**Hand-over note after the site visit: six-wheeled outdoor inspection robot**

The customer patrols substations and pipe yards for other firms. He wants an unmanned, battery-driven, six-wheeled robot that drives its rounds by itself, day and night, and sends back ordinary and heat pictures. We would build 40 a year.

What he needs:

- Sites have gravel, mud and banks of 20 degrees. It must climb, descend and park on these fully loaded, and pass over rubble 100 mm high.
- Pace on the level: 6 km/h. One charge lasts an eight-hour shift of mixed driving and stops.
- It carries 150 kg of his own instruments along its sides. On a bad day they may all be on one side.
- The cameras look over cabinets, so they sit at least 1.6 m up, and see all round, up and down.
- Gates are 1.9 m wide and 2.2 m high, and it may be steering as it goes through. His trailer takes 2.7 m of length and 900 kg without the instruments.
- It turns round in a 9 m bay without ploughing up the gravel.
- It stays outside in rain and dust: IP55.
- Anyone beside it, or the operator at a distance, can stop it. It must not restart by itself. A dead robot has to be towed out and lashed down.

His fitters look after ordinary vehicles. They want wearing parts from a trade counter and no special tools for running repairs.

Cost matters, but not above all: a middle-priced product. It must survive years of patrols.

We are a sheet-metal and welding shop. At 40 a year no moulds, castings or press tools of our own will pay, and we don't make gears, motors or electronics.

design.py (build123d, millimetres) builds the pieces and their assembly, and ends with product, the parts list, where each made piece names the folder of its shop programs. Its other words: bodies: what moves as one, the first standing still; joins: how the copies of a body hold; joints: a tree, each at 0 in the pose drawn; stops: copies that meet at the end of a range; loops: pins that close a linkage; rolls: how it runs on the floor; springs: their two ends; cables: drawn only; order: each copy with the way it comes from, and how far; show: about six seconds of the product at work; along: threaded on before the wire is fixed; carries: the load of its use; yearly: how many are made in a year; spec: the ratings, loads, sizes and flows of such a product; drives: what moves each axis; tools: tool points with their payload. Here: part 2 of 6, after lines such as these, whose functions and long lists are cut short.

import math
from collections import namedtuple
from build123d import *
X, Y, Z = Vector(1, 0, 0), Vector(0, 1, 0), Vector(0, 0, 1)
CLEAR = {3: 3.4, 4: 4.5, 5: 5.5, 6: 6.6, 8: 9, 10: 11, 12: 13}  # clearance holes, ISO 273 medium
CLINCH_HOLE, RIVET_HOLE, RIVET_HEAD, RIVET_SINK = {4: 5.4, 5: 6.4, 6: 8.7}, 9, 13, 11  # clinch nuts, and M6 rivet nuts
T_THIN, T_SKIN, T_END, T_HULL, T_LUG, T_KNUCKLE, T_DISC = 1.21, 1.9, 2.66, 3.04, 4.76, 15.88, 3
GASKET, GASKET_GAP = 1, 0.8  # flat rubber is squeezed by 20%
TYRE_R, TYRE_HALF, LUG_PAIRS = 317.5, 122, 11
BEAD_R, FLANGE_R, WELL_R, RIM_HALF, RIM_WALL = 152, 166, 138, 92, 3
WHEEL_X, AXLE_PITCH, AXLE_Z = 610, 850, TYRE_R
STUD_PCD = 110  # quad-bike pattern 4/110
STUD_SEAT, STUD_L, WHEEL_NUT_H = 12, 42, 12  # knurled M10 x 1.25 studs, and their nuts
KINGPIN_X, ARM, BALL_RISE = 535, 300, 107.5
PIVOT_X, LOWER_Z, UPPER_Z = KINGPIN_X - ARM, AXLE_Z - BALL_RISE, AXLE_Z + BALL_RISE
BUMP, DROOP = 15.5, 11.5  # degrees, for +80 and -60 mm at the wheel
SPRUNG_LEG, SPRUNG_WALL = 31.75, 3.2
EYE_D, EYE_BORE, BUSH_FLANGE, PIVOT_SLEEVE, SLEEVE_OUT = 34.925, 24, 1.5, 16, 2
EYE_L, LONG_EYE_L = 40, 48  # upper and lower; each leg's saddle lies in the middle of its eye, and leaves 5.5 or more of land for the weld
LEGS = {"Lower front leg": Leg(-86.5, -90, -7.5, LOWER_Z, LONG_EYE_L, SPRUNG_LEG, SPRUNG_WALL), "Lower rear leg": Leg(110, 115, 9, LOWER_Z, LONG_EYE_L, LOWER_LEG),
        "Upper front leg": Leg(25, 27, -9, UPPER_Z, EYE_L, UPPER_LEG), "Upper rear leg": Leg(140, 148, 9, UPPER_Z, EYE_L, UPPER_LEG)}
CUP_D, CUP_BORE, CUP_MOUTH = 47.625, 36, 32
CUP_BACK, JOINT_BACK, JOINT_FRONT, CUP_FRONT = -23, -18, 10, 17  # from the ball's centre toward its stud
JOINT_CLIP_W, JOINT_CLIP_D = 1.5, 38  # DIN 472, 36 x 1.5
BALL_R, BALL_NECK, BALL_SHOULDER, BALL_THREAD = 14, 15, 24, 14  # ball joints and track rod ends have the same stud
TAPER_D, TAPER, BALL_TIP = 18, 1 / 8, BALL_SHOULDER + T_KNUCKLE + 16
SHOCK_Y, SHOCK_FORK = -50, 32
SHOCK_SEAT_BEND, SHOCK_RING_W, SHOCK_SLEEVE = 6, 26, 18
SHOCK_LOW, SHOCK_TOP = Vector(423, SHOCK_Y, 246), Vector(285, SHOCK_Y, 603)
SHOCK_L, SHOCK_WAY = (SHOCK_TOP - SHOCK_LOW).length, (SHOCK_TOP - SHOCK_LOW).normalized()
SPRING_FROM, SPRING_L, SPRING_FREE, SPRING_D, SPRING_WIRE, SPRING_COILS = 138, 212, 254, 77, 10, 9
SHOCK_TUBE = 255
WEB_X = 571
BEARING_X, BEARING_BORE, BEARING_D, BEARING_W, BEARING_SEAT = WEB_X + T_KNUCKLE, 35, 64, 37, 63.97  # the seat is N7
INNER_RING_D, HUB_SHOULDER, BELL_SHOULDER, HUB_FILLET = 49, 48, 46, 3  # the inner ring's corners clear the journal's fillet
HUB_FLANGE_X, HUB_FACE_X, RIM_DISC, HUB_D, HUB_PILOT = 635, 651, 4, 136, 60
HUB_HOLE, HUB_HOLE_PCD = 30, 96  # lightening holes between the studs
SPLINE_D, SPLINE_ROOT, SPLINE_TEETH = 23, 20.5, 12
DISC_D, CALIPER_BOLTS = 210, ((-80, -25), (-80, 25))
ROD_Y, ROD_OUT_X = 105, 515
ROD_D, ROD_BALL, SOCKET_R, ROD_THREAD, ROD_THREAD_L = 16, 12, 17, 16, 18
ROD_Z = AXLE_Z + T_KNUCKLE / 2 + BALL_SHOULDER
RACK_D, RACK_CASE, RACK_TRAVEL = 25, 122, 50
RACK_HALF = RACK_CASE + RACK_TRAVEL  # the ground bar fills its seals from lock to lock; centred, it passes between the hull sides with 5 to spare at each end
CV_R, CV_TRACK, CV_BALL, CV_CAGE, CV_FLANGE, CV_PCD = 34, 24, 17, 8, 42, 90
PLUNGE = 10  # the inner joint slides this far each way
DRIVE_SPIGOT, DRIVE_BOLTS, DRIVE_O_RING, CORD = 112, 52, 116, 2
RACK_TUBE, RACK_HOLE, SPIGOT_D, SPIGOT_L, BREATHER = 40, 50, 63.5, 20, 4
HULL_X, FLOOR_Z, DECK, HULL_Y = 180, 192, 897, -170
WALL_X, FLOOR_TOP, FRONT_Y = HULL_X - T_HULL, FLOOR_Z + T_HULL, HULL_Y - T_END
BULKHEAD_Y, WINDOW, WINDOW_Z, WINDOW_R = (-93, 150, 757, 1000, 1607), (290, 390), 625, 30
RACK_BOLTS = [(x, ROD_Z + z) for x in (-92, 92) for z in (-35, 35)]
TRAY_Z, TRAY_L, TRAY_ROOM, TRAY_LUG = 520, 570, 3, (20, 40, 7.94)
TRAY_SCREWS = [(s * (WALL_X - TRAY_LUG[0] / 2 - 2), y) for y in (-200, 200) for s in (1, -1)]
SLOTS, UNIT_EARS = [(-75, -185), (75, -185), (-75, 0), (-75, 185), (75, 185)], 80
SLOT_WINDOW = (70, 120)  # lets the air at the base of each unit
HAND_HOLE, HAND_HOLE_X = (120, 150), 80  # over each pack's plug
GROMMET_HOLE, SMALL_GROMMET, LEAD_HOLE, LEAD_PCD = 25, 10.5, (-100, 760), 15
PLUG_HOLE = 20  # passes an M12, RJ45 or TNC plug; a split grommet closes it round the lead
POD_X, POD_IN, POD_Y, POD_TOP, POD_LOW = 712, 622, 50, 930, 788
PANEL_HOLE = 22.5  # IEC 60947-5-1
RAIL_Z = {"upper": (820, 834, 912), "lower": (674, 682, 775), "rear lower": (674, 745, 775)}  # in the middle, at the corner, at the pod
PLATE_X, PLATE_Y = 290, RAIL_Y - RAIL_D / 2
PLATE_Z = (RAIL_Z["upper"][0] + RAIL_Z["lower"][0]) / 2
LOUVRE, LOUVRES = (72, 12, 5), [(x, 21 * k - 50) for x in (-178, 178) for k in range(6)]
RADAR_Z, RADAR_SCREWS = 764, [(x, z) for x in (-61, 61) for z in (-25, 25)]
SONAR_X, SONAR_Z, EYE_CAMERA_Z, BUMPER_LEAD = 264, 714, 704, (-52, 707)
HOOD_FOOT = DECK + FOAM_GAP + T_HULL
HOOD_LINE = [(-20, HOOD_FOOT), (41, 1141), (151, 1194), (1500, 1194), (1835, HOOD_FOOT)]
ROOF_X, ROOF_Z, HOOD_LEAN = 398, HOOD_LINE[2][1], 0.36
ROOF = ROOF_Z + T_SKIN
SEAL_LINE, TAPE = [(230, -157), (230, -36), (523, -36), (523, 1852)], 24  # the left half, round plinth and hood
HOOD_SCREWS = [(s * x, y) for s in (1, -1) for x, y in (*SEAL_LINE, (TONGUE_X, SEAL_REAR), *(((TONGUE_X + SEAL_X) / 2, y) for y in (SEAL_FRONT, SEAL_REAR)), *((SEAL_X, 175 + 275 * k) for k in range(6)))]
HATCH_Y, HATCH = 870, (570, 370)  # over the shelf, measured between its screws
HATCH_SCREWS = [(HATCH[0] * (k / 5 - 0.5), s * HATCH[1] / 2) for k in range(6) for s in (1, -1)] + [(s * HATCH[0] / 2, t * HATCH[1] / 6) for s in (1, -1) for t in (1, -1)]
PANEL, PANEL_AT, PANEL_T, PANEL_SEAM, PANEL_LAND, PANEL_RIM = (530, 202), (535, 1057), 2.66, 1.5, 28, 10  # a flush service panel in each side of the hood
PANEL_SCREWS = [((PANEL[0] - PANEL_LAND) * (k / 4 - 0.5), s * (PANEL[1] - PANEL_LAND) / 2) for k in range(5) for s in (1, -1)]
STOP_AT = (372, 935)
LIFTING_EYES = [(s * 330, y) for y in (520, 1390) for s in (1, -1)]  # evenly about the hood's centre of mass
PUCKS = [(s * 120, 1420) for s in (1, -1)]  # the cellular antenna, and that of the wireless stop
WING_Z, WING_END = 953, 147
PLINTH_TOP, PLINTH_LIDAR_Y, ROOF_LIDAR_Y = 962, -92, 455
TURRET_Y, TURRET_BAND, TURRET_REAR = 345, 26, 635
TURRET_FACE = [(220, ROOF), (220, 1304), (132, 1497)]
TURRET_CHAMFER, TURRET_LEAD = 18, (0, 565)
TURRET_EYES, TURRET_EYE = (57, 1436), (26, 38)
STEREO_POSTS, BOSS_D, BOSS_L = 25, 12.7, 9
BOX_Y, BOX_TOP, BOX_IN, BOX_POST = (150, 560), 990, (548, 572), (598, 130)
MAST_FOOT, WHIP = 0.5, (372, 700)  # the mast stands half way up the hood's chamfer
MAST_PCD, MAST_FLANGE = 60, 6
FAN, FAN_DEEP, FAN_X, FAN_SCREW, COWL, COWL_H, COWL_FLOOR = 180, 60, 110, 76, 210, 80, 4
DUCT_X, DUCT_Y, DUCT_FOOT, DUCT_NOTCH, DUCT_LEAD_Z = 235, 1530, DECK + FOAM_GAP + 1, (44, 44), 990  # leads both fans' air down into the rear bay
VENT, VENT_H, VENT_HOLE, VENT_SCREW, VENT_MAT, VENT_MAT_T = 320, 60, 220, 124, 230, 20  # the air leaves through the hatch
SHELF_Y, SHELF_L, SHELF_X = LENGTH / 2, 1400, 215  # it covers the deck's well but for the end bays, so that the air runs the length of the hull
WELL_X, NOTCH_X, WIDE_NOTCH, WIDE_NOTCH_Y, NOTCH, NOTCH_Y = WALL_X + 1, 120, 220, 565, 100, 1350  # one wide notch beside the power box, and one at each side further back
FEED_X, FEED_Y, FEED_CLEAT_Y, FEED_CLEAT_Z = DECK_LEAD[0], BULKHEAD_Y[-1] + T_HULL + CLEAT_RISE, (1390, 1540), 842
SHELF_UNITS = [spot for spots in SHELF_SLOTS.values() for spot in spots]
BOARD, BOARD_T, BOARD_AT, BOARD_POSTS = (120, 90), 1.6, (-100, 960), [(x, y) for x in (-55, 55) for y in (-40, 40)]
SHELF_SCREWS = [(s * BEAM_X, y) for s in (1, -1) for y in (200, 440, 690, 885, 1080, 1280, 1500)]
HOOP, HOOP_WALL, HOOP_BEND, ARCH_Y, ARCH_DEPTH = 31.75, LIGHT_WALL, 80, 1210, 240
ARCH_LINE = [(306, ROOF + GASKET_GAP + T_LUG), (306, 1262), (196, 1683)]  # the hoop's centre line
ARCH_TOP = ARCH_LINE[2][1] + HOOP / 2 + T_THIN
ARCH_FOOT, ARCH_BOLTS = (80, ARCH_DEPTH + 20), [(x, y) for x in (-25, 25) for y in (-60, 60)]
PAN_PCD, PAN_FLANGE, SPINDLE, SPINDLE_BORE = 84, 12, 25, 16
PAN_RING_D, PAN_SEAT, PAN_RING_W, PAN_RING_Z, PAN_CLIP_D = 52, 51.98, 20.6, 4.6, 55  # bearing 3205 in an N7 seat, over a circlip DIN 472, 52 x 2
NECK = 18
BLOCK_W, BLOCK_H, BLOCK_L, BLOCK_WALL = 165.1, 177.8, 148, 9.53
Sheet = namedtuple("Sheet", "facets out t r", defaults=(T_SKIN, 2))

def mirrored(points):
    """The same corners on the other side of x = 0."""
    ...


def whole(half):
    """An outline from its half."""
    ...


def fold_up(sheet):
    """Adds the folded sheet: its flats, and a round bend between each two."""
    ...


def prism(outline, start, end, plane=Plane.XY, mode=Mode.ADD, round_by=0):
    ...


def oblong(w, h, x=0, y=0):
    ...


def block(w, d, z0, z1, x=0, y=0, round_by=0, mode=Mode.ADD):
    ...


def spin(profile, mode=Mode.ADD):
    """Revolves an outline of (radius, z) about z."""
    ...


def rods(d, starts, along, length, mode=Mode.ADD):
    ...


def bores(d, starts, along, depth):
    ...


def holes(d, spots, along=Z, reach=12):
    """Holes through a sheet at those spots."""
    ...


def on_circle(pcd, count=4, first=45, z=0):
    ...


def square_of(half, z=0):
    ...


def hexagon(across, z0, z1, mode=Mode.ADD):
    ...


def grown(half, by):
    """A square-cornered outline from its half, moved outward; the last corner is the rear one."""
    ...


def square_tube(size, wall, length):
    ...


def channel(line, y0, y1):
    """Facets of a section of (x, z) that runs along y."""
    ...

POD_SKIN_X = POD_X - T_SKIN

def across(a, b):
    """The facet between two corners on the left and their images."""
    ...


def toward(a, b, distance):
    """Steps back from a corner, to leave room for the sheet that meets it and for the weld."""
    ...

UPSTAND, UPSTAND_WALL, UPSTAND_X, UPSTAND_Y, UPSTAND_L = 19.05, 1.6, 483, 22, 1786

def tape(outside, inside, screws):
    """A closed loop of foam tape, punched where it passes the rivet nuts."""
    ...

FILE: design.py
def louvre(x, y, z):
    l, w, h = LOUVRE
    a, b, c, d = (Vector(*p, z) for p in oblong(l, w, x, y))
    left, right = a + Vector(h, 0, h), b + Vector(-h, 0, h)
    return Solid(Shell([Face(Wire.make_polygon(f)) for f in ((a, d, c, b), (a, b, right, left), (c, d, left, right), (b, c, right), (d, a, left))]))


PLATE_H = RAIL_Z["upper"][0] - RAIL_Z["lower"][0] + 8
PLATE_HOLES = {18.5: [(x, SONAR_Z - PLATE_Z) for x in (-SONAR_X, SONAR_X)], 12.5: [(0, EYE_CAMERA_Z - PLATE_Z), (BUMPER_LEAD[0], BUMPER_LEAD[1] - PLATE_Z)],
               CLINCH_HOLE[4]: [(x, RADAR_Z - PLATE_Z + z) for x, z in RADAR_SCREWS]}


def make_bumper_plate():
    with BuildPart() as plate:
        block(2 * PLATE_X, PLATE_H, 0, T_SKIN)
        add([louvre(x, y, T_SKIN) for x, y in LOUVRES])
        add([louvre(x, y, 0) for x, y in LOUVRES], mode=Mode.SUBTRACT)
        for d, spots in PLATE_HOLES.items():
            holes(d, spots)
    return plate.part


# ---------------------------------------------------------------- hood, welded from aluminium sheet

def hood_x(z):
    return ROOF_X + HOOD_LEAN * (ROOF_Z - z)


def hood_y(z, out=0):
    """The hood's front face at that height, or the plane so far outside it."""
    (y0, z0), (y1, z1) = HOOD_LINE[:2]
    return y0 + (y1 - y0) * (z - z0) / (z1 - z0) - out * math.hypot(y1 - y0, z1 - z0) / (z1 - z0)


def on_slope(a, b, share):
    """A place on the outside of the hood, between two of its corners."""
    a, b = Vector(0, *a), Vector(0, *b)
    up = X.cross(b - a).normalized()
    return Plane(a + (b - a) * share + up * T_SKIN, x_dir=X, z_dir=up)


HOOD_EDGE = [(hood_x(z), y, z) for y, z in HOOD_LINE]
HOOD = Sheet([across(*HOOD_EDGE[k:k + 2]) for k in (2, 1, 0, 3)], Z)
HOOD_SIDE = Sheet([HOOD_EDGE], X)
MAST, HOOD_BACK = on_slope(*HOOD_LINE[1:3], MAST_FOOT), on_slope(*HOOD_LINE[3:], 0.45)
FAN_SCREWS = [(fan + x, y, 0) for fan in (-FAN_X, FAN_X) for x, y, _ in square_of(FAN_SCREW)]
ARCH_FEET = [(s * ARCH_LINE[0][0] + x, ARCH_Y + y, ROOF) for s in (1, -1) for x, y in ARCH_BOLTS]
MAST_LEAD, ARCH_LEAD = (-10, 175, ROOF), (ARCH_LINE[0][0], ARCH_Y, ROOF)
MAST_SCREWS = on_circle(MAST_PCD, 3, 30)
PANEL_PLANE = Plane((hood_x(PANEL_AT[1]), *PANEL_AT), x_dir=Y, z_dir=(1, 0, HOOD_LEAN))


def make_hood():
    with BuildPart() as hood:
        fold_up(HOOD)
        block(300, 200, ROOF_Z - 1, ROOF + 1, y=500, round_by=20, mode=Mode.SUBTRACT)
        block(HATCH[0] - 30, HATCH[1] - 30, ROOF_Z - 1, ROOF + 1, y=HATCH_Y, round_by=15, mode=Mode.SUBTRACT)
        holes(RIVET_HOLE, [(x, HATCH_Y + y, ROOF) for x, y in HATCH_SCREWS])
        holes(CLEAR[6], ARCH_FEET)
        holes(CLEAR[12], [(*p, ROOF) for p in (WHIP, *PUCKS)])
        holes(CLEAR[8], [(*p, ROOF) for p in LIFTING_EYES])
        holes(PANEL_HOLE, [(*p, ROOF) for p in whole([STOP_AT])])
        holes(PLUG_HOLE, [ARCH_LEAD, MAST_LEAD])
        holes(CLEAR[5], [MAST.from_local_coords(p) for p in MAST_SCREWS], MAST.z_dir)
        holes(CLEAR[4], [HOOD_BACK.from_local_coords(p) for p in FAN_SCREWS], HOOD_BACK.z_dir)
        with BuildSketch(HOOD_BACK) as vents:
            with Locations((-FAN_X, 0), (FAN_X, 0)), GridLocations(1, 12, 1, 11):
                SlotOverall(132, 8)
        extrude(vents.sketch, 4, both=True, mode=Mode.SUBTRACT)
    return hood.part


def under_slope(x, y):
    (y0, z0), (y1, z1) = HOOD_LINE[3:]
    return x, y, z0 + (z1 - z0) * (y - y0) / (y1 - y0)


BASE_REAR = 1820  # the inner edge of the hood's flange
DUCT_SIDE = [under_slope(DUCT_X, DUCT_Y), (DUCT_X, DUCT_Y, DUCT_FOOT), (DUCT_X, BASE_REAR - 2, DUCT_FOOT), under_slope(DUCT_X, BASE_REAR - 2)]
AIR_DUCT = Sheet([across(*DUCT_SIDE[:2]), DUCT_SIDE, mirrored(DUCT_SIDE)], -Y, T_THIN)


def make_air_duct():
    """Walls the fans off from the rest of the hood. The main feed and the rear brake hoses pass under its two edged notches."""
    with BuildPart() as duct:
        fold_up(AIR_DUCT)
        prism(oblong(DUCT_NOTCH[0], 2 * DUCT_NOTCH[1], FEED_Y, DUCT_FOOT), -DUCT_X - 5, DUCT_X + 5, Plane.YZ, Mode.SUBTRACT, 8)
        holes(GROMMET_HOLE, [(0, DUCT_Y, DUCT_LEAD_Z)], Y)
    return duct.part


def panel_outline(by):
    return oblong(PANEL[0] + 2 * by, PANEL[1] + 2 * by)


def make_left_hood_side():
    with BuildPart() as side:
        fold_up(HOOD_SIDE)
        prism(panel_outline(PANEL_SEAM), -1, T_SKIN + 1, PANEL_PLANE, Mode.SUBTRACT, 6 + PANEL_SEAM)
    return side.part


def make_right_hood_side():
    return mirror(make_left_hood_side(), Plane.YZ)


def make_service_panel():
    with BuildPart() as panel:
        prism(panel_outline(0), 0, PANEL_T, round_by=6)
        holes(CLEAR[6], PANEL_SCREWS)
    return panel.part


def make_panel_rim():
    """Sets the ledge back by panel and seal."""
    with BuildPart() as rim:
        prism(panel_outline(PANEL_SEAM + PANEL_RIM), -T_LUG, 0, round_by=16)
        prism(panel_outline(PANEL_SEAM), -T_LUG, 0, mode=Mode.SUBTRACT, round_by=6 + PANEL_SEAM)
    return rim.part


def make_panel_ledge():
    with BuildPart() as ledge:
        prism(panel_outline(PANEL_SEAM + PANEL_RIM / 2), -T_HULL, 0, round_by=11)
        prism(panel_outline(-PANEL_LAND), -T_HULL, 0, mode=Mode.SUBTRACT, round_by=10)
        holes(RIVET_HOLE, PANEL_SCREWS)
    return ledge.part


def make_panel_seal():
    return tape(panel_outline((TAPE - PANEL_LAND) / 2), panel_outline(-(TAPE + PANEL_LAND) / 2), PANEL_SCREWS)


def make_hood_base():
    """The flange all round plinth and hood, which presses the seal."""
    with BuildPart() as base:
        prism(grown(SEAL_LINE, 16), 0, T_HULL, round_by=6)
        prism(whole([(150, -135), (150, 10), (UPSTAND_X + 13, 10), (UPSTAND_X + 13, BASE_REAR)]), 0, T_HULL, mode=Mode.SUBTRACT, round_by=10)
        holes(CLEAR[6], HOOD_SCREWS)
    return base.part


def make_hood_seal():
    return tape(grown(SEAL_LINE, TAPE / 2), grown(SEAL_LINE, -TAPE / 2), HOOD_SCREWS)


def hatch_outline(by):
    return oblong(HATCH[0] + 2 * by, HATCH[1] + 2 * by)


def make_hatch():
    with BuildPart() as hatch:
        prism(hatch_outline(15), 0, T_HULL, round_by=8)
        holes(CLEAR[6], HATCH_SCREWS)
        block(VENT_HOLE, VENT_HOLE, 0, T_HULL, round_by=10, mode=Mode.SUBTRACT)
        holes(CLEAR[5], square_of(VENT_SCREW))
    return hatch.part


def make_hatch_seal():
    return tape(hatch_outline(TAPE / 2), hatch_outline(-TAPE / 2), HATCH_SCREWS)


BEARER_HALF = ARCH_FOOT[1] / 2
BEARER = Sheet([channel([(BEARER_HALF, -40), (BEARER_HALF, 0), (-BEARER_HALF, 0), (-BEARER_HALF, -40)], -ROOF_X, ROOF_X)[k] for k in (1, 0, 2)], -Z, T_HULL, 4)


def make_arch_bearer():
    """A channel across the roof's underside; its own y lies across the robot."""
    with BuildPart() as bearer:
        fold_up(BEARER)
        holes(CLINCH_HOLE[6], [(y - ARCH_Y, -x) for x, y, _ in ARCH_FEET])
        holes(PLUG_HOLE, [(0, -ARCH_LEAD[0])])
    return bearer.part


def doubler(w, d, x, hole, spots=((0, 0),)):
    with BuildPart() as plate:
        block(w, d, 0, T_LUG, x=x, round_by=6)
        holes(hole, spots)
    return plate.part


def make_mast_plate():
    return doubler(200, 104, 0, CLINCH_HOLE[5], MAST_SCREWS)


def make_whip_plate():
    return doubler(70, 140, -12, CLEAR[12])


def make_eye_pad():
    return doubler(70, 70, 0, CLEAR[8])


def beside_hood(z):
    return hood_x(z) + T_SKIN * math.hypot(1, HOOD_LEAN)


WING_FOOT = HOOD_FOOT + 0.5
WING_CORNERS = [(beside_hood(WING_Z), hood_y(WING_Z), WING_Z), (600, hood_y(WING_Z), WING_Z), (618, hood_y(WING_FOOT), WING_FOOT)]
WING = Sheet([[*WING_CORNERS[:2], (600, WING_END, WING_Z), (beside_hood(WING_Z), WING_END, WING_Z)],
              [*WING_CORNERS, (beside_hood(WING_FOOT), hood_y(WING_FOOT), WING_FOOT)],
              [*WING_CORNERS[1:], (618, WING_END, WING_FOOT), (600, WING_END, WING_Z)]], Z)


def make_left_wing():
    with BuildPart() as wing:
        fold_up(WING)
    return wing.part


def make_right_wing():
    return mirror(make_left_wing(), Plane.YZ)


PLINTH_LINE = [(-171, HOOD_FOOT), (-171, 938), (-148, PLINTH_TOP), (hood_y(PLINTH_TOP, T_SKIN), PLINTH_TOP), (hood_y(HOOD_FOOT, T_SKIN), HOOD_FOOT)]
PLINTH_EDGE = [(162 - 0.92 * (z - HOOD_FOOT) + 0.38 * (y - PLINTH_LINE[0][0]), y, z) for y, z in PLINTH_LINE]
PLINTH = Sheet([across(*PLINTH_EDGE[k:k + 2]) for k in (2, 1, 0)], Z)
PLINTH_SIDE = Sheet([[(x + 0.25, y, z) for x, y, z in PLINTH_EDGE]], X)
LIDAR_PINS = 44.45  # the lidar's two dowels, 3.5 inch apart


def lidar_holes(y, z):
    holes(CLEAR[6], [(0, y, z)], Z, 4)
    holes(4.2, [(x, y, z) for x in (-LIDAR_PINS, LIDAR_PINS)], Z, 4)


def make_lidar_pad():
    with BuildPart() as pad:
        rods(2 * LIDAR_R, [(0, 0, 0)], Z, GASKET)
        lidar_holes(0, 0)
    return pad.part


def make_plinth():
    with BuildPart() as plinth:
        fold_up(PLINTH)
        lidar_holes(PLINTH_LIDAR_Y, PLINTH_TOP)
    return plinth.part


def make_left_plinth_side():
    with BuildPart() as side:
        fold_up(PLINTH_SIDE)
    return side.part


def make_right_plinth_side():
    return mirror(make_left_plinth_side(), Plane.YZ)


def widened(half, by):
    """The turret's section moved outward; its foot stays on the roof."""
    (x0, z0), (x1, z1), (x2, z2) = half
    lean = math.atan2(x1 - x2, z2 - z1)
    return [(x0 + by, z0), (x1 + by, z1 + by * math.tan(lean / 2)), (x2 + by * math.tan(math.pi / 4 - lean / 2), z2 + by)]


TURRET_SECTION = whole(widened(TURRET_FACE, TURRET_CHAMFER))
TURRET_TOP = TURRET_SECTION[2][1]
TURRET = Sheet([channel(TURRET_SECTION, TURRET_Y + TURRET_BAND, TURRET_REAR)[k] for k in (2, 1, 3, 0, 4)], Z)
TURRET_RINGS = [(x, TURRET_Y, z) for x, z in whole(TURRET_FACE)], [(x, TURRET_Y + TURRET_BAND, z) for x, z in TURRET_SECTION]
TURRET_HEMS = [[(toward(a, b, 0.8 * (a[2] > ROOF)), toward(b, a, 0.8 * (b[2] > ROOF))) for a, b in zip(ring, ring[1:])] for ring in TURRET_RINGS]  # bend reliefs, welded up
TURRET_NOTCHES = [toward(p, (0, TURRET_Y, TURRET_FACE[1][1]), 4) for p in TURRET_RINGS[0][1:]]
TURRET_FRONT = Sheet([[p for hem, notch in zip(TURRET_HEMS[0], TURRET_NOTCHES) for p in (*hem, notch)][:-1], *([*front, *rear[::-1]] for front, rear in zip(*TURRET_HEMS))], -Y)


def make_turret():
    with BuildPart() as turret:
        fold_up(TURRET)
        lidar_holes(ROOF_LIDAR_Y, TURRET_TOP)
        holes(PLUG_HOLE, [(*TURRET_LEAD, TURRET_TOP)])
    return turret.part


def make_turret_front():
    with BuildPart() as front:
        fold_up(TURRET_FRONT)
        for x in (-TURRET_EYES[0], TURRET_EYES[0]):
            prism(oblong(*TURRET_EYE, x, TURRET_EYES[1]), -TURRET_Y - 1, -TURRET_Y + 3, Plane.XZ, Mode.SUBTRACT, 2)
    return front.part


def make_turret_window():
    with BuildPart() as window:
        block(TURRET_EYE[0] + 12, TURRET_EYE[1] + 12, -2, 0)
    return window.part


def make_stereo_boss():
    return ring(BOSS_D, 3, BOSS_L)


def make_turret_back():
    with BuildPart() as back:
        prism(TURRET_SECTION, 0, T_SKIN)
    return back.part


BOX_HALF = (BOX_Y[1] - BOX_Y[0]) / 2 - T_SKIN
BOX_SECTION = [(BOX_IN[0], DECK), (BOX_IN[1], BOX_TOP), (POD_SKIN_X, BOX_TOP), (POD_SKIN_X, POD_TOP), (POD_IN - 1, POD_TOP), (POD_IN - 1, DECK)]
SIDE_BOX = Sheet([*(channel(BOX_SECTION[:4], -BOX_HALF, BOX_HALF)[k] for k in (1, 0, 2)), *([(x, y, z) for x, z in BOX_SECTION] for y in (-BOX_HALF, BOX_HALF))], Z)
BOX_LID, BOX_LID_Z, LID_SCREWS = (300, 40), 955, (-140, 140)


def make_side_box():
    with BuildPart() as box:
        fold_up(SIDE_BOX)
        holes(CLEAR[6], [(BOX_POST[0], y, BOX_TOP) for y in (-BOX_POST[1], BOX_POST[1])], Z, 3)
        prism(oblong(BOX_LID[0] - 50, BOX_LID[1] - 18, 0, BOX_LID_Z), POD_X - 4, POD_X + 1, Plane.YZ, Mode.SUBTRACT, 4)
        holes(CLINCH_HOLE[4], [(POD_X, y, BOX_LID_Z) for y in LID_SCREWS], X, 4)
    return box.part


def make_box_lid():
    with BuildPart() as lid:
        block(*BOX_LID, 0, T_SKIN, round_by=4)
        holes(CLEAR[4], [(x, 0) for x in LID_SCREWS])
    return lid.part


# ---------------------------------------------------------------- trays

def ears(spots):
    return [(x, y + s * UNIT_EARS, 0) for x, y in spots for s in (1, -1)]


def make_tray_lug():
    w, l, t = TRAY_LUG
    with BuildPart() as lug:
        block(w, l, -t, 0, x=WALL_X - w / 2 - TRAY_SCREWS[0][0])
        holes(6, [(0, 0)])
    return lug.part


def make_driver_tray():
    with BuildPart() as tray:
        block(2 * (WALL_X - TRAY_ROOM), TRAY_L, -T_LUG, 0, round_by=8)
        holes(CLINCH_HOLE[4], ears(SLOTS))
        holes(CLEAR[6], TRAY_SCREWS)
        for x, y in SLOTS:
            block(*SLOT_WINDOW, -T_LUG, 0, x, y, 10, Mode.SUBTRACT)
        block(*HAND_HOLE, -T_LUG, 0, x=HAND_HOLE_X, round_by=WINDOW_R, mode=Mode.SUBTRACT)
    return tray.part


def make_shelf():
    """Leads go down through its notches, which are open to the side, so that it is lowered past them."""
    with BuildPart() as shelf:
        block(2 * SHELF_X, SHELF_L, 0, T_HULL, y=SHELF_Y, round_by=8)
        holes(CLEAR[6], SHELF_SCREWS)
        holes(CLINCH_HOLE[4], ears(SHELF_UNITS))
        holes(4.2, [(BOARD_AT[0] + x, BOARD_AT[1] + y) for x, y in BOARD_POSTS])
        for x, y, wide in ((SHELF_X, WIDE_NOTCH_Y, WIDE_NOTCH), *whole([(SHELF_X, NOTCH_Y, NOTCH)])):
            block(2 * (SHELF_X - NOTCH_X), wide, 0, T_HULL, x, y, 8, Mode.SUBTRACT)
    return shelf.part


def make_safety_board():
    with BuildPart() as board:
        block(*BOARD, 0, BOARD_T)
        holes(3.2, BOARD_POSTS)
    return board.part


# ---------------------------------------------------------------- arch

def make_hoop():
    line = [(x, 0, z) for x, z in whole(ARCH_LINE)]
    with BuildPart() as hoop:
        with BuildLine() as path:
            FilletPolyline(*line, radius=HOOP_BEND)
        with BuildSketch(Plane(line[0])):
            RectangleRounded(HOOP, HOOP, HOOP_WALL + 0.5)
            RectangleRounded(HOOP - 2 * HOOP_WALL, HOOP - 2 * HOOP_WALL, 0.5, mode=Mode.SUBTRACT)
        sweep(path=path.line)
    return hoop.part


ARCH_DOWN = (Vector(ARCH_LINE[1][0], 0, ARCH_LINE[1][1]) - Vector(ARCH_LINE[2][0], 0, ARCH_LINE[2][1])).normalized()
ARCH_OUT = ARCH_DOWN.cross(Y)
ARCH_KNEE = Vector(ARCH_LINE[2][0], 0, ARCH_LINE[2][1]) + (ARCH_OUT + Z) * (HOOP / 2 / (1 + ARCH_OUT.Z))
ARCH_HEM = ARCH_KNEE + ARCH_DOWN * 435
ARCH_SKIN = Sheet([channel(whole([(ARCH_HEM.X, ARCH_HEM.Z), (ARCH_KNEE.X, ARCH_KNEE.Z)]), 4 - ARCH_DEPTH / 2, ARCH_DEPTH / 2 - 4)[k] for k in (1, 0, 2)], Z, T_THIN, HOOP_BEND + HOOP / 2)


def make_arch_skin():
    mesh = [ARCH_KNEE + ARCH_DOWN * (95 + 26 * row) + Y * (32 * (k - 2) + 16 * (row % 2)) for row in range(13) for k in range(5 - row % 2)]
    with BuildPart() as skin:
        fold_up(ARCH_SKIN)
        holes(18, mesh, ARCH_OUT, 4)
        holes(18, mirrored(map(tuple, mesh)), Vector(-ARCH_OUT.X, 0, ARCH_OUT.Z), 4)
        holes(CLEAR[8], on_circle(PAN_PCD, z=ARCH_TOP))
        holes(PLUG_HOLE + 4, [(0, 0, ARCH_TOP)])
    return skin.part


def make_camera_seat():
    with BuildPart() as seat:
        block(150, ARCH_DEPTH - 2 * HOOP, 0, T_LUG)
        holes(CLEAR[8], on_circle(PAN_PCD))
        holes(PLUG_HOLE, [(0, 0)])
    return seat.part


def make_arch_foot():
    with BuildPart() as foot:
        block(*ARCH_FOOT, 0, T_LUG, round_by=8)
        holes(CLEAR[6], ARCH_BOLTS)
        holes(PLUG_HOLE, [(0, 0)])
        holes(6, [(0, y * (ARCH_DEPTH - HOOP) / 2) for y in (1, -1)])
    return foot.part


def make_foot_gasket():
    with BuildPart() as gasket:
        block(*ARCH_FOOT, 0, GASKET, round_by=8)
        holes(CLEAR[6], ARCH_BOLTS)
        holes(PLUG_HOLE, [(0, 0)])
    return gasket.part


# ---------------------------------------------------------------- wishbones

def leg_ends(leg):
    return Vector(PIVOT_X, leg.root_y, leg.z), Vector(KINGPIN_X, leg.cup_y, leg.z)


def leg_copes(leg):
    """Centre, direction and diameter of the two saddle cuts, along the leg's own z with its x upward."""
    start, end = leg_ends(leg)
    own = Plane(start, x_dir=Z, z_dir=end - start)
    return [(Vector(), own.to_local_coords(start + Y), EYE_D), (own.to_local_coords(Vector(KINGPIN_X, 0, leg.z)), X, CUP_D)]


def wishbone_leg(name):
    leg = LEGS[name]
    length = (leg_ends(leg)[1] - leg_ends(leg)[0]).length
    with BuildPart() as tube:
        if leg.z == LOWER_Z:
            square_tube(leg.size, leg.wall, length)
        else:
            spin(oblong(leg.wall, length, (leg.size - leg.wall) / 2, length / 2))
        for centre, along, d in leg_copes(leg):
            holes(d, [centre], along, 40)
    return tube.part


def make_lower_front_leg():
    return wishbone_leg("Lower front leg")


def make_lower_rear_leg():
    return wishbone_leg("Lower rear leg")


def make_upper_front_leg():
    return wishbone_leg("Upper front leg")


def make_upper_rear_leg():
    return wishbone_leg("Upper rear leg")


def sleeve(d, bore, length, edge=0.6):
    """Outside and inside lines of a ring with broken edges, as (radius, z), about its middle."""
    h = length / 2
    return [[(r - way * edge, -h), (r, edge - h), (r, h - edge), (r - way * edge, h)] for r, way in ((d / 2, 1), (bore / 2, -1))]


def turn(lines):
    spin(lines[0] + lines[1][::-1])


CUP = [[(CUP_D / 2 - 0.6, CUP_BACK), (CUP_D / 2, CUP_BACK + 0.6), (CUP_D / 2, CUP_FRONT - 0.6), (CUP_D / 2 - 0.6, CUP_FRONT)],
       [(CUP_BORE / 2 + 0.6, CUP_BACK), (CUP_BORE / 2, CUP_BACK + 0.6), (CUP_BORE / 2, JOINT_FRONT), (CUP_MOUTH / 2, JOINT_FRONT), (CUP_MOUTH / 2, CUP_FRONT - 3), (CUP_MOUTH / 2 + 3, CUP_FRONT)]]
CUP_GROOVE = (JOINT_BACK - JOINT_CLIP_W - 0.1, JOINT_BACK)


def arm_eye(length):
    with BuildPart() as eye:
        turn(sleeve(EYE_D, EYE_BORE, length))
    return eye.part


def make_arm_eye():
    return arm_eye(EYE_L)


def make_long_arm_eye():
    return arm_eye(LONG_EYE_L)


def make_pivot_bush():
    """One half. Pressed in, its bore keeps 0.11 of play; its flange lies on the eye's end, and lets the wishbone float 0.5 each way."""
    bore, seat = PIVOT_SLEEVE / 2 + 0.1, EYE_BORE / 2 + 0.04
    with BuildPart() as bush:
        spin([(bore, -18), (seat - 0.6, -18), (seat, -17), (seat, 0), (15, 0), (15, BUSH_FLANGE - 0.6), (14, BUSH_FLANGE), (bore, BUSH_FLANGE)])
    return bush.part


def pivot_sleeve(eye):
    with BuildPart() as part:
        turn(sleeve(PIVOT_SLEEVE, 10.2, eye + 2 * SLEEVE_OUT, 0.3))
    return part.part


def make_ball_cup():
    with BuildPart() as cup:
        turn(CUP)
        bores(JOINT_CLIP_D, [(0, 0, CUP_GROOVE[0])], Z, CUP_GROOVE[1] - CUP_GROOVE[0])
    return cup.part


SEAT_Z = LOWER_Z + SPRUNG_LEG / 2 - SHOCK_LOW.Z + T_HULL
SHOCK_SEAT = Sheet([[(x, y, SEAT_Z) for x, y in oblong(110, SHOCK_FORK)],
                    *([(x, y, z) for x, z in whole([(55, SEAT_Z), (55, SEAT_Z + 12), (9, 15)])] for y in (-SHOCK_FORK / 2, SHOCK_FORK / 2))], -Z, T_HULL, SHOCK_SEAT_BEND)


def make_shock_seat():
    with BuildPart() as seat:
        fold_up(SHOCK_SEAT)
        holes(10.2, [(0, 0, 0)], Y, SHOCK_FORK)
    return seat.part


# ---------------------------------------------------------------- knuckle and hub: z along the axle, measured from the robot's middle

HOUSING_D, HOUSING_SPIGOT, HOUSING_BORE, CLIP_W, CLIP_D = 77, 71, 52, 2, 67

CLIP_X = BEARING_X + BEARING_W
HOUSING = [[(HOUSING_SPIGOT / 2 - 0.7, WEB_X), (HOUSING_SPIGOT / 2 - 0.1, WEB_X + 0.6), (HOUSING_SPIGOT / 2 - 0.1, BEARING_X), (HOUSING_D / 2, BEARING_X), (HOUSING_D / 2, CLIP_X + 5.4), (HOUSING_D / 2 - 0.6, CLIP_X + 6)],
           [(HOUSING_BORE / 2, WEB_X), (HOUSING_BORE / 2, BEARING_X), (BEARING_SEAT / 2, BEARING_X), (BEARING_SEAT / 2, CLIP_X + 5.2), (BEARING_D / 2 + 0.8, CLIP_X + 6)]]
HUB_END, HUB_ROOT = HUB_FACE_X + RIM_DISC, (BEARING_BORE / 2 + 0.008, CLIP_X)  # the journal is m6
HUB = [[(BEARING_BORE / 2 - 0.8, BEARING_X + 1), (HUB_ROOT[0], BEARING_X + 1.8), HUB_ROOT, (HUB_SHOULDER / 2, CLIP_X), (HUB_SHOULDER / 2, HUB_FLANGE_X - 7), (HUB_SHOULDER / 2 + 2, HUB_FLANGE_X - 5), (HUB_PILOT / 2 - 0.1, HUB_FLANGE_X - 5), (HUB_PILOT / 2 - 0.1, HUB_FLANGE_X),
        (HUB_D / 2 - 1, HUB_FLANGE_X), (HUB_D / 2, HUB_FLANGE_X + 1), (HUB_D / 2, HUB_FACE_X - 1), (HUB_D / 2 - 1, HUB_FACE_X), (HUB_PILOT / 2 - 0.1, HUB_FACE_X), (HUB_PILOT / 2 - 0.1, HUB_END - 0.8), (HUB_PILOT / 2 - 0.9, HUB_END)],
       [(SPLINE_ROOT / 2, BEARING_X + 1), (SPLINE_ROOT / 2, HUB_END)]]


def spline(less=0):
    """A straight serration."""
    pitch = 360 / SPLINE_TEETH
    rings = [on_circle(d - less, SPLINE_TEETH, pitch * share) for d, share in ((SPLINE_D, -0.12), (SPLINE_D, 0.12), (SPLINE_ROOT + 0.1, 0.38), (SPLINE_ROOT + 0.1, 0.62))]
    return [p[:2] for tooth in zip(*rings) for p in tooth]


def make_knuckle():
    """The web that housing, ears and steering arm are welded to. A side blow of 4 kN at the tyre brings it to 260 MPa."""
    half = [(-91, 35), (-46, 42), (-31, 88), (31, 88), (54, 42), (90, 14)]
    with BuildPart() as knuckle:
        prism(half + [(x, -y) for x, y in half[::-1]], WEB_X, BEARING_X)
        holes(HOUSING_SPIGOT, [(0, 0, WEB_X)], reach=T_KNUCKLE)
        holes(CLEAR[8], [(*p, WEB_X) for p in CALIPER_BOLTS], reach=T_KNUCKLE)
    return knuckle.part


def taper_seat():
    """The 1:8 seat of a ball stud, through the plate from z = 0."""
    spin([(0, 0), (TAPER_D / 2, 0), ((TAPER_D - TAPER * T_KNUCKLE) / 2, T_KNUCKLE), (0, T_KNUCKLE)], Mode.SUBTRACT)


def make_knuckle_ear():
    half = [(WEB_X - KINGPIN_X, 26), (-7, 22), (-21, 11)]
    with BuildPart() as ear:
        prism(half + [(x, -y) for x, y in half[::-1]], 0, T_KNUCKLE)
        taper_seat()
    return ear.part


def make_bearing_housing():
    with BuildPart() as housing:
        turn(HOUSING)
        bores(CLIP_D, [(0, 0, CLIP_X)], Z, CLIP_W + 0.15)  # groove to DIN 472, 64 x 2
    return housing.part


def make_steering_arm():
    """Its x points inboard. The root, 58 wide, bears the rack's peak of 12 kN at 240 MPa."""
    web = ROD_OUT_X - WEB_X
    with BuildPart() as arm:
        prism([(web, 26 - ROD_Y), (web + 10, 42 - ROD_Y), (-18, -41), (22, -9), (22, 9), (9, 22), (-13, 20), (web, 84 - ROD_Y)], 0, T_KNUCKLE)
        taper_seat()
    return arm.part


def make_right_steering_arm():
    return mirror(make_steering_arm(), Plane.XZ)


def make_hub():
    """Of bar that is sold hardened and tempered, and yields at 550 MPa or more. A side blow of 4 kN at the tyre, 1270 N m, bends the journal to 355 MPa
    without help from stub or nut. The nut is drawn to 200 N m, and clamps the inner ring with 55 kN."""
    with BuildPart() as hub:
        with BuildSketch(Plane.XZ) as section:
            Polygon(*HUB[0], *HUB[1][::-1], align=None)
            fillet(section.vertices().sort_by_distance(HUB_ROOT)[0], HUB_FILLET)
        revolve(section.sketch, Axis.Z)
        prism(spline(), BEARING_X, HUB_END, mode=Mode.SUBTRACT)
        bores(STUD_SEAT, on_circle(STUD_PCD, z=HUB_FLANGE_X), Z, HUB_FACE_X - HUB_FLANGE_X)
        bores(HUB_HOLE, on_circle(HUB_HOLE_PCD, first=0, z=HUB_FLANGE_X), Z, HUB_FACE_X - HUB_FLANGE_X)
    return hub.part


def make_brake_disc(stock=0):
    with BuildPart() as disc:
        spin(oblong((DISC_D - HUB_PILOT) / 2, T_DISC + 2 * stock, (DISC_D + HUB_PILOT) / 4, T_DISC / 2))
        holes(STUD_SEAT + 0.4, on_circle(STUD_PCD))
        holes(8, on_circle(DISC_D - 32, 12))
    return disc.part


# ---------------------------------------------------------------- bought running gear

def tyre_band(half, inner_r):
    """A ring about z whose outline runs through the points of one half, from bead to crown."""
    points = [(inner_r, half[0][1]), *half]
    return Solid.revolve(Face(Wire.make_polygon([(r, 0, z) for r, z in points] + [(r, 0, -z) for r, z in points[::-1]])), 360, Axis.Z)


def make_tyre():
    """25 x 10-12 mud tyre. Each chevron is a centre block with one arm, a short and a long shoulder bar; they change sides from row to row."""
    blocks = [[(0, 0), (23, 26), (21, 52), (-4, 55), (-38, 82), (-51, 61), (-21, 27)],
              [(-59, 65), (-47, 88), (-85, 100), (-130, 101), (-130, 73), (-90, 74)],
              [(32, 38), (29, 64), (65, 90), (130, 101), (130, 73), (72, 63)]]
    carcass = tyre_band([(FLANGE_R + 1, RIM_HALF), (184, 106), (206, 115), (230, TYRE_HALF - 5), (254, 111), (273, 96), (286, 70), (293, 42), (TYRE_R - 21, 14)], BEAD_R)
    tread = tyre_band([(246, TYRE_HALF), (279, TYRE_HALF), (300, 101), (313, 54), (TYRE_R, 8)], 242)
    air = tyre_band([(FLANGE_R + 3, RIM_HALF - 12), (208, 107), (250, 104), (276, 70), (TYRE_R - 30, 20)], BEAD_R - 5)
    lugs = []
    for row in range(2 * LUG_PAIRS):
        for outline in blocks:
            mid = sum(s for _, s in outline) / len(outline)
            radial = Plane.XY.rotated((0, 0, math.degrees(mid / TYRE_R) + 180 * row / LUG_PAIRS))
            foot = Wire.make_polygon([radial.from_local_coords((220, s - mid, z * (-1) ** row)) for z, s in outline])
            lugs.append((Solid.extrude(Face(foot), radial.x_dir * 110) & tread).solid())
    with BuildPart() as tyre:
        add([carcass, *lugs])
        add(air, mode=Mode.SUBTRACT)
    return tyre.part


def make_rim():
    """12 x 7.5 steel rim, centred on the hub's pilot."""
    w, face = RIM_WALL, HUB_FACE_X - WHEEL_X
    outside = [(FLANGE_R, -RIM_HALF), (BEAD_R, -RIM_HALF), (BEAD_R, -20), (WELL_R, -5), (WELL_R, 52), (BEAD_R, 66), (BEAD_R, RIM_HALF), (FLANGE_R, RIM_HALF)]
    inside = [(FLANGE_R, RIM_HALF + 6), (BEAD_R + 3, RIM_HALF + w), (BEAD_R - w, RIM_HALF - 2), (BEAD_R - w, 67), (WELL_R - w, 53), (WELL_R - w, face + RIM_DISC), (HUB_PILOT / 2, face + RIM_DISC), (HUB_PILOT / 2, face),
              (WELL_R - w, face), (WELL_R - w, -6), (BEAD_R - w, -21), (BEAD_R - w, 2 - RIM_HALF), (BEAD_R + 3, -RIM_HALF - w), (FLANGE_R, -RIM_HALF - 6)]
    with BuildPart() as rim:
        spin(outside + inside)
        holes(CLEAR[10], on_circle(STUD_PCD, z=face))
        with BuildSketch(Plane.XY.offset(face)) as vents:
            with PolarLocations(0, 8):
                Polygon((80, 0), (124, -24), (124, 24), align=None)
            fillet(vents.vertices(), 6)
        extrude(vents.sketch, RIM_DISC, mode=Mode.SUBTRACT)
        rods(9, [(126, 0, face + RIM_DISC)], Z, 38)  # valve
    return rim.part


def make_wheel_stud():
    """Pressed through brake disc and hub from behind; the knurl keeps it from turning."""
    knurl = STUD_SEAT / 2 + 0.04
    return turned([(5, -STUD_L), (5, -15), (knurl, -14), (knurl, 0), (9, 0), (9, 3), (8, 4)])


def make_wheel_nut():
    with BuildPart() as part:
        hexagon(15, 0, WHEEL_NUT_H)
        spin([(0, 0), (11, 0), (11, 1.5), (7, 3.5), (0, 3.5)])
        bores(10, [(0, 0, 0)], Z, WHEEL_NUT_H)
    return part.part


def ring(d, bore, length):
    with BuildPart() as part:
        spin(oblong((d - bore) / 2, length, (d + bore) / 4, length / 2))
    return part.part


def circlip(d, width):
    with BuildPart() as clip:
        spin(oblong(4, width, d / 2 - 2, width / 2))
        block(12, 9, 0, width, x=d / 2 - 2, mode=Mode.SUBTRACT)
    return clip.part


def make_wheel_inner_ring():
    with BuildPart() as inner:
        turn([sleeve(INNER_RING_D, BEARING_BORE, BEARING_W, edge)[k] for k, edge in enumerate((0.3, HUB_FILLET))])
    return inner.part


def make_caliper():
    disc = HUB_FLANGE_X - T_DISC
    with BuildPart() as caliper:
        prism([(-72, -30), (-108, -42), (-124, -24), (-124, 24), (-108, 42), (-72, 30)], BEARING_X + 12, HUB_FACE_X - 3, round_by=6)
        rods(16, [(*p, BEARING_X) for p in CALIPER_BOLTS], Z, 14)
        bores(DISC_D + 4, [(0, 0, disc - 0.3)], Z, T_DISC + 0.6)
        bores(8, [(*p, BEARING_X) for p in CALIPER_BOLTS], Z, 18)
    return caliper.part


def ball_socket(r, mouth, along=Z):
    """Cuts a ball's seat at the origin, with a conical mouth of that half angle."""
    Sphere(r, mode=Mode.SUBTRACT)
    with Locations(Plane((0, 0, 0), z_dir=along).location):
        Cone(0, 45 * math.tan(math.radians(mouth)), 45, align=(Align.CENTER, Align.CENTER, Align.MIN), mode=Mode.SUBTRACT)


def make_ball_housing():
    with BuildPart() as housing:
        spin([(0, JOINT_BACK), (CUP_BORE / 2 + 0.04, JOINT_BACK), (CUP_BORE / 2 + 0.04, JOINT_FRONT - 0.6), (CUP_BORE / 2 - 0.6, JOINT_FRONT), (0, JOINT_FRONT)])
        ball_socket(BALL_R + 0.05, 54)
    return housing.part


def make_ball_stud():
    """Hardened and tempered; 12 kN bend its neck to 510 MPa. The taper ends 1 short, so that the nut draws it tight; a key holds it until then."""
    seat, d = T_KNUCKLE - 1, TAPER_D + 0.04
    with BuildPart() as stud:
        Sphere(BALL_R)
        spin([(0, 0), (BALL_NECK / 2, 0), (BALL_NECK / 2, BALL_R), (d / 2, BALL_SHOULDER - 3), (d / 2, BALL_SHOULDER), ((d - TAPER * seat) / 2, BALL_SHOULDER + seat),
              (BALL_THREAD / 2, BALL_SHOULDER + seat), (BALL_THREAD / 2, BALL_TIP), (0, BALL_TIP)])
        hexagon(6, BALL_TIP - 7, BALL_TIP, Mode.SUBTRACT)
    return stud.part


def make_stud_boot():
    """From the rim of a ball's socket to the collar of its stud."""
    r, collar, top = CUP_MOUTH / 2 - 0.5, TAPER_D / 2, BALL_SHOULDER - 0.2
    with BuildPart() as boot:
        spin([(r - 1.5, JOINT_FRONT), (r, JOINT_FRONT), (r, JOINT_FRONT + 2), (collar + 3, top - 6), (collar + 3, top), (collar, top), (collar, top - 2.5), (collar + 1.5, top - 6), (r - 1.5, JOINT_FRONT + 1.5)])
    return boot.part


def make_track_rod(length):
    """From the socket of its outer joint, which opens to +z, along x to its inner ball."""
    with BuildPart() as rod:
        with Locations((length, 0, 0)):
            Sphere(ROD_BALL)
        rods(ROD_D - 2, [(length, 0, 0)], -X, 24)
        rods(ROD_D, [(length - 22, 0, 0)], -X, length - 30)
        rods(20, [(10, 0, 0)], X, 55)
        rods(38, [(0, 0, JOINT_BACK)], Z, JOINT_FRONT - JOINT_BACK)
        ball_socket(BALL_R + 0.05, 54)
    return rod.part


def make_rod_socket(shoulder):
    """The track rod's inner joint, with its hexagon: ball centre at the origin, z pointing inboard."""
    with BuildPart() as socket:
        Sphere(SOCKET_R)
        hexagon(27, 6, shoulder)
        rods(ROD_THREAD, [(0, 0, shoulder)], Z, ROD_THREAD_L)
        ball_socket(ROD_BALL + 0.05, 58, -Z)
    return socket.part


def make_anchor_boot():
    r, neck = SOCKET_R + 2, ROD_D / 2
    with BuildPart() as boot:
        spin([(r - 3, -1), (r, -1), (r, -14), (neck + 2, -26), (neck + 2, -32), (neck, -32), (neck, -25), (r - 3, -13)])
        Sphere(SOCKET_R + 0.05, mode=Mode.SUBTRACT)
    return boot.part


def make_rack_gaiter():
    """Bellows from the spigot on the hull side, over rack and inner joint, to the tie rod; a clip closes each cuff."""
    cuff, neck = SPIGOT_D / 2 - 0.3, ROD_D / 2
    folds = [(r, SPIGOT_L + 6 + 7 * k) for k, r in enumerate((33, 26, 33, 25, 32, 24, 31, 23, 30, 22, 28, 19, 24, 15, 19))]
    end = folds[-1][1] + 6
    with BuildPart() as gaiter:
        spin([(cuff, 7), (cuff + 3, 7), (cuff + 3, SPIGOT_L), *folds, (neck + 3, end), (neck + 3, end + 10), (neck, end + 10), (neck, end), *[(r - 2, z) for r, z in folds[::-1]], (cuff, SPIGOT_L)])
    return gaiter.part


def make_outer_bell():
    """The fixed constant-velocity joint, about its centre; the half shaft leaves it toward -z."""
    x = KINGPIN_X
    with BuildPart() as bell:
        Sphere(CV_R)
        rods(BELL_SHOULDER, [(0, 0, 20)], Z, BEARING_X - x - 20)
        prism(spline(0.1), BEARING_X - x, HUB_END - x - 2)
        rods(20, [(0, 0, HUB_END - x - 2)], Z, 32)
        ball_socket(CV_TRACK, 60, -Z)
    return bell.part


def make_inner_cup():
    """The plunging joint: its cage slides in straight tracks, between the cup's floor and a retaining lip."""
    floor, lip = CV_BALL + PLUNGE, -CV_CAGE / 2 - PLUNGE
    with BuildPart() as cup:
        Sphere(CV_R)
        spin([(0, 0), (30, 0), (30, CV_FLANGE - 8), (54, CV_FLANGE - 8), (54, CV_FLANGE), (20, CV_FLANGE), (20, CV_FLANGE + 3), (0, CV_FLANGE + 3)])
        spin([(0, floor), (CV_TRACK, floor), (CV_TRACK, lip), (CV_TRACK - 1.5, lip), (CV_TRACK - 1.5, lip - 2), (CV_R, lip - 2), (CV_R, -CV_R - 1), (0, -CV_R - 1)], Mode.SUBTRACT)
        holes(8.4, on_circle(CV_PCD, z=CV_FLANGE - 4), Z, 5)
    return cup.part


def make_cv_cage():
    with BuildPart() as cage:
        Sphere(CV_TRACK - 0.05)
        Sphere(CV_BALL + 0.05, mode=Mode.SUBTRACT)
        Box(60, 60, CV_CAGE, mode=Mode.INTERSECT)
    return cage.part


def make_half_shaft():
    with BuildPart() as shaft:
        with Locations((0, 0, 0), (0, 0, ARM)):
            Sphere(CV_BALL)
        spin([(0, 0), (9.5, 0), (9.5, 30), (11, 38), (11, ARM - 38), (9.5, ARM - 30), (9.5, ARM), (0, ARM)])
    return shaft.part


def make_cv_boot():
    """Bellows on the half shaft, which runs along +z from the joint's centre."""
    folds = [(r, 30 + 6 * k) for k, r in enumerate((36, 29, 33, 25, 29, 21, 25, 17, 20, 14))]
    with BuildPart() as boot:
        spin([(30, -2), (CV_R + 3, -2), (CV_R + 3, 18), (32, 24), *folds, (14, 94), (11, 94), (11, 82), *[(r - 3.5, z) for r, z in folds[-2::-1]], (28, 24), (30, 16)])
        Sphere(CV_R + 0.1, mode=Mode.SUBTRACT)
    return boot.part


def shock_line(lift):
    """Eye to eye, with the wishbone lifted by that angle."""
    return SHOCK_TOP - Vector(Vertex(SHOCK_LOW).rotate(Axis((PIVOT_X, 0, LOWER_Z), -Y), lift))


def shock_swing(lift):
    """How far the lower eye has then turned on its bolt."""
    return round(shock_line(lift).get_angle(X) - SHOCK_WAY.get_angle(X) - lift, 1)


SHOCK_IN, SHOCK_OUT = SHOCK_L - shock_line(BUMP).length, shock_line(-DROOP).length - SHOCK_L


def shock_eye(z):
    rods(27, [(0, -SHOCK_RING_W / 2, z)], Y, SHOCK_RING_W)
    rods(SHOCK_SLEEVE, [(0, 0.2 - SHOCK_FORK / 2, z)], Y, SHOCK_FORK - 0.4)
    holes(10.1, [(0, 0, z)], Y, SHOCK_FORK)


def make_shock_body():
    with BuildPart() as body:
        spin([(0, 8), (11, 8), (11, 24), (21, 32), (21, SHOCK_TUBE), (7.05, SHOCK_TUBE), (7.05, SHOCK_TUBE - 10), (17, SHOCK_TUBE - 10), (17, 40), (0, 40)])
        shock_eye(0)
    return body.part


def make_preload_collar():
    with BuildPart() as collar:
        spin([(21, SPRING_FROM - 38), (25, SPRING_FROM - 38), (25, SPRING_FROM - 8), (SPRING_D / 2, SPRING_FROM - 4), (SPRING_D / 2, SPRING_FROM), (28, SPRING_FROM), (28, SPRING_FROM + 6), (21, SPRING_FROM + 6)])
    return collar.part


def make_shock_rod():
    piston, cap = SHOCK_TUBE - 10 - SHOCK_OUT, SPRING_FROM + SPRING_L
    with BuildPart() as rod:
        spin([(0, piston - 16), (16.95, piston - 16), (16.95, piston), (7, piston), (7, SHOCK_TUBE + SHOCK_IN), (16, SHOCK_TUBE + SHOCK_IN), (22, cap - 6), (28, cap - 6), (28, cap), (SPRING_D / 2, cap), (SPRING_D / 2, cap + 4), (11, cap + 8), (11, SHOCK_L - 8), (0, SHOCK_L - 8)])
        shock_eye(SHOCK_L)
    return rod.part


def make_spring():
    with BuildPart() as spring:
        spin(oblong(SPRING_WIRE, SPRING_L, (SPRING_D - SPRING_WIRE) / 2, SPRING_L / 2))
    return spring.part


REDUCER_L, REDUCER_TOP, MOTOR_IN, MOTOR_L, OUTPUT_X = 128, 150, 72, 253, PIVOT_X - CV_FLANGE - WALL_X


def make_reducer():
    """Bevel and planetary stages; z along the output from the mounting face, x upward to the motor."""
    with BuildPart() as case:
        block(128, 128, -18, 0, round_by=10)
        rods(DRIVE_SPIGOT, [(0, 0, 0)], Z, T_HULL)
        rods(118, [(0, 0, -18)], -Z, 22)
        block(116, 112, -REDUCER_L, -34, round_by=14)
        rods(100, [(50, 0, -MOTOR_IN)], X, REDUCER_TOP - 62)
        prism(oblong(110, 110, 0, -MOTOR_IN), REDUCER_TOP - 14, REDUCER_TOP, Plane.YZ, round_by=10)
        bores(50.1, [(0, 0, T_HULL)], -Z, 64)
        bores(8, square_of(DRIVE_BOLTS), -Z, 17)
        spin(oblong(1.4 * CORD, 0.75 * CORD, DRIVE_O_RING / 2 + 0.7 * CORD, -0.375 * CORD), Mode.SUBTRACT)
    return case.part


def o_ring(bore):
    with BuildPart() as seal:
        Torus((bore + CORD) / 2, CORD / 2)
    return seal.part


def make_drive_motor():
    """110 frame: stator with its ribs, spring brake, encoder cap and plug."""
    with BuildPart() as motor:
        block(110, 110, 0, 14, round_by=10)
        block(104, 104, 14, 150, round_by=18)
        for z in range(26, 140, 28):
            block(110, 110, z, z + 12, round_by=20)
        spin([(0, 150), (50, 150), (50, 196), (38, 198), (38, 228), (35, 231), (0, 231)])
        rods(24, [(0, 0, MOTOR_L)], -Z, 24)
    return motor.part


def make_drive_output():
    with BuildPart() as output:
        spin([(0, -60), (25, -60), (25, T_HULL + 1), (54, T_HULL + 1), (54, OUTPUT_X), (20.05, OUTPUT_X), (20.05, OUTPUT_X - 4), (0, OUTPUT_X - 4)])
        bores(8, on_circle(CV_PCD, z=OUTPUT_X), -Z, OUTPUT_X)
    return output.part


RACK_BACK, SERVO_TOP, RACK_TAPPED = BULKHEAD_Y[1] - ROD_Y, 290, ROD_THREAD_L + 4


def make_rack_housing():
    """About the rack's axis: tube, feet, pinion case, reducer and servo."""
    with BuildPart() as housing:
        rods(RACK_TUBE, [(-RACK_CASE, 0, 0)], X, 2 * RACK_CASE)
        for x in (-RACK_BOLTS[0][0], RACK_BOLTS[0][0]):
            prism(oblong(26, 94, x), -RACK_BACK, -RACK_BACK + 18, Plane.XZ, round_by=5)
            block(26, RACK_BACK, -16, 16, x, RACK_BACK / 2)
        block(76, 70, -30, 40, round_by=10)
        rods(74, [(0, 0, 40)], Z, 85)
        block(80, 80, 125, 255, round_by=12)
        rods(62, [(0, 0, SERVO_TOP)], -Z, 40)
        holes(RACK_D + 0.1, [(0, 0, 0)], X, RACK_CASE)
        bores(8, [(x, RACK_BACK, z - ROD_Z) for x, z in RACK_BOLTS], -Y, 17)
    return housing.part


def make_rack_collar():
    """Snaps into the hull side, and is stretched over the end of the rack's tube; the tie rod's inner joint runs inside it. The gaiter breathes into the hull through the hole on top."""
    r, bore, tube = RACK_HOLE / 2, RACK_TUBE / 2 - 0.6, HULL_X - RACK_CASE
    with BuildPart() as collar:
        spin([(r - 4, -2), (r + 4, -2), (r + 4, 0), (r, 0), (r, T_HULL), (r + 0.6, T_HULL), (r - 1, T_HULL + 4), (r - 1, tube + 15), (bore + 1, tube + 15), (bore, tube + 13), (bore, tube), (r - 4, tube - 3)])
        bores(BREATHER, [(0, 0, tube / 2)], X, r)
    return collar.part


def make_rack():
    with BuildPart() as rack:
        Cylinder(RACK_D / 2, 2 * RACK_HALF)
        for s in (1, -1):
            bores(ROD_THREAD, [(0, 0, s * RACK_HALF)], -Z * s, RACK_TAPPED)
    return rack.part


# ---------------------------------------------------------------- pan-tilt head

SLEEVE_D, SLEEVE_L, PAN_RING_TOP = 62, NECK + BLOCK_WALL, PAN_RING_Z + PAN_RING_W
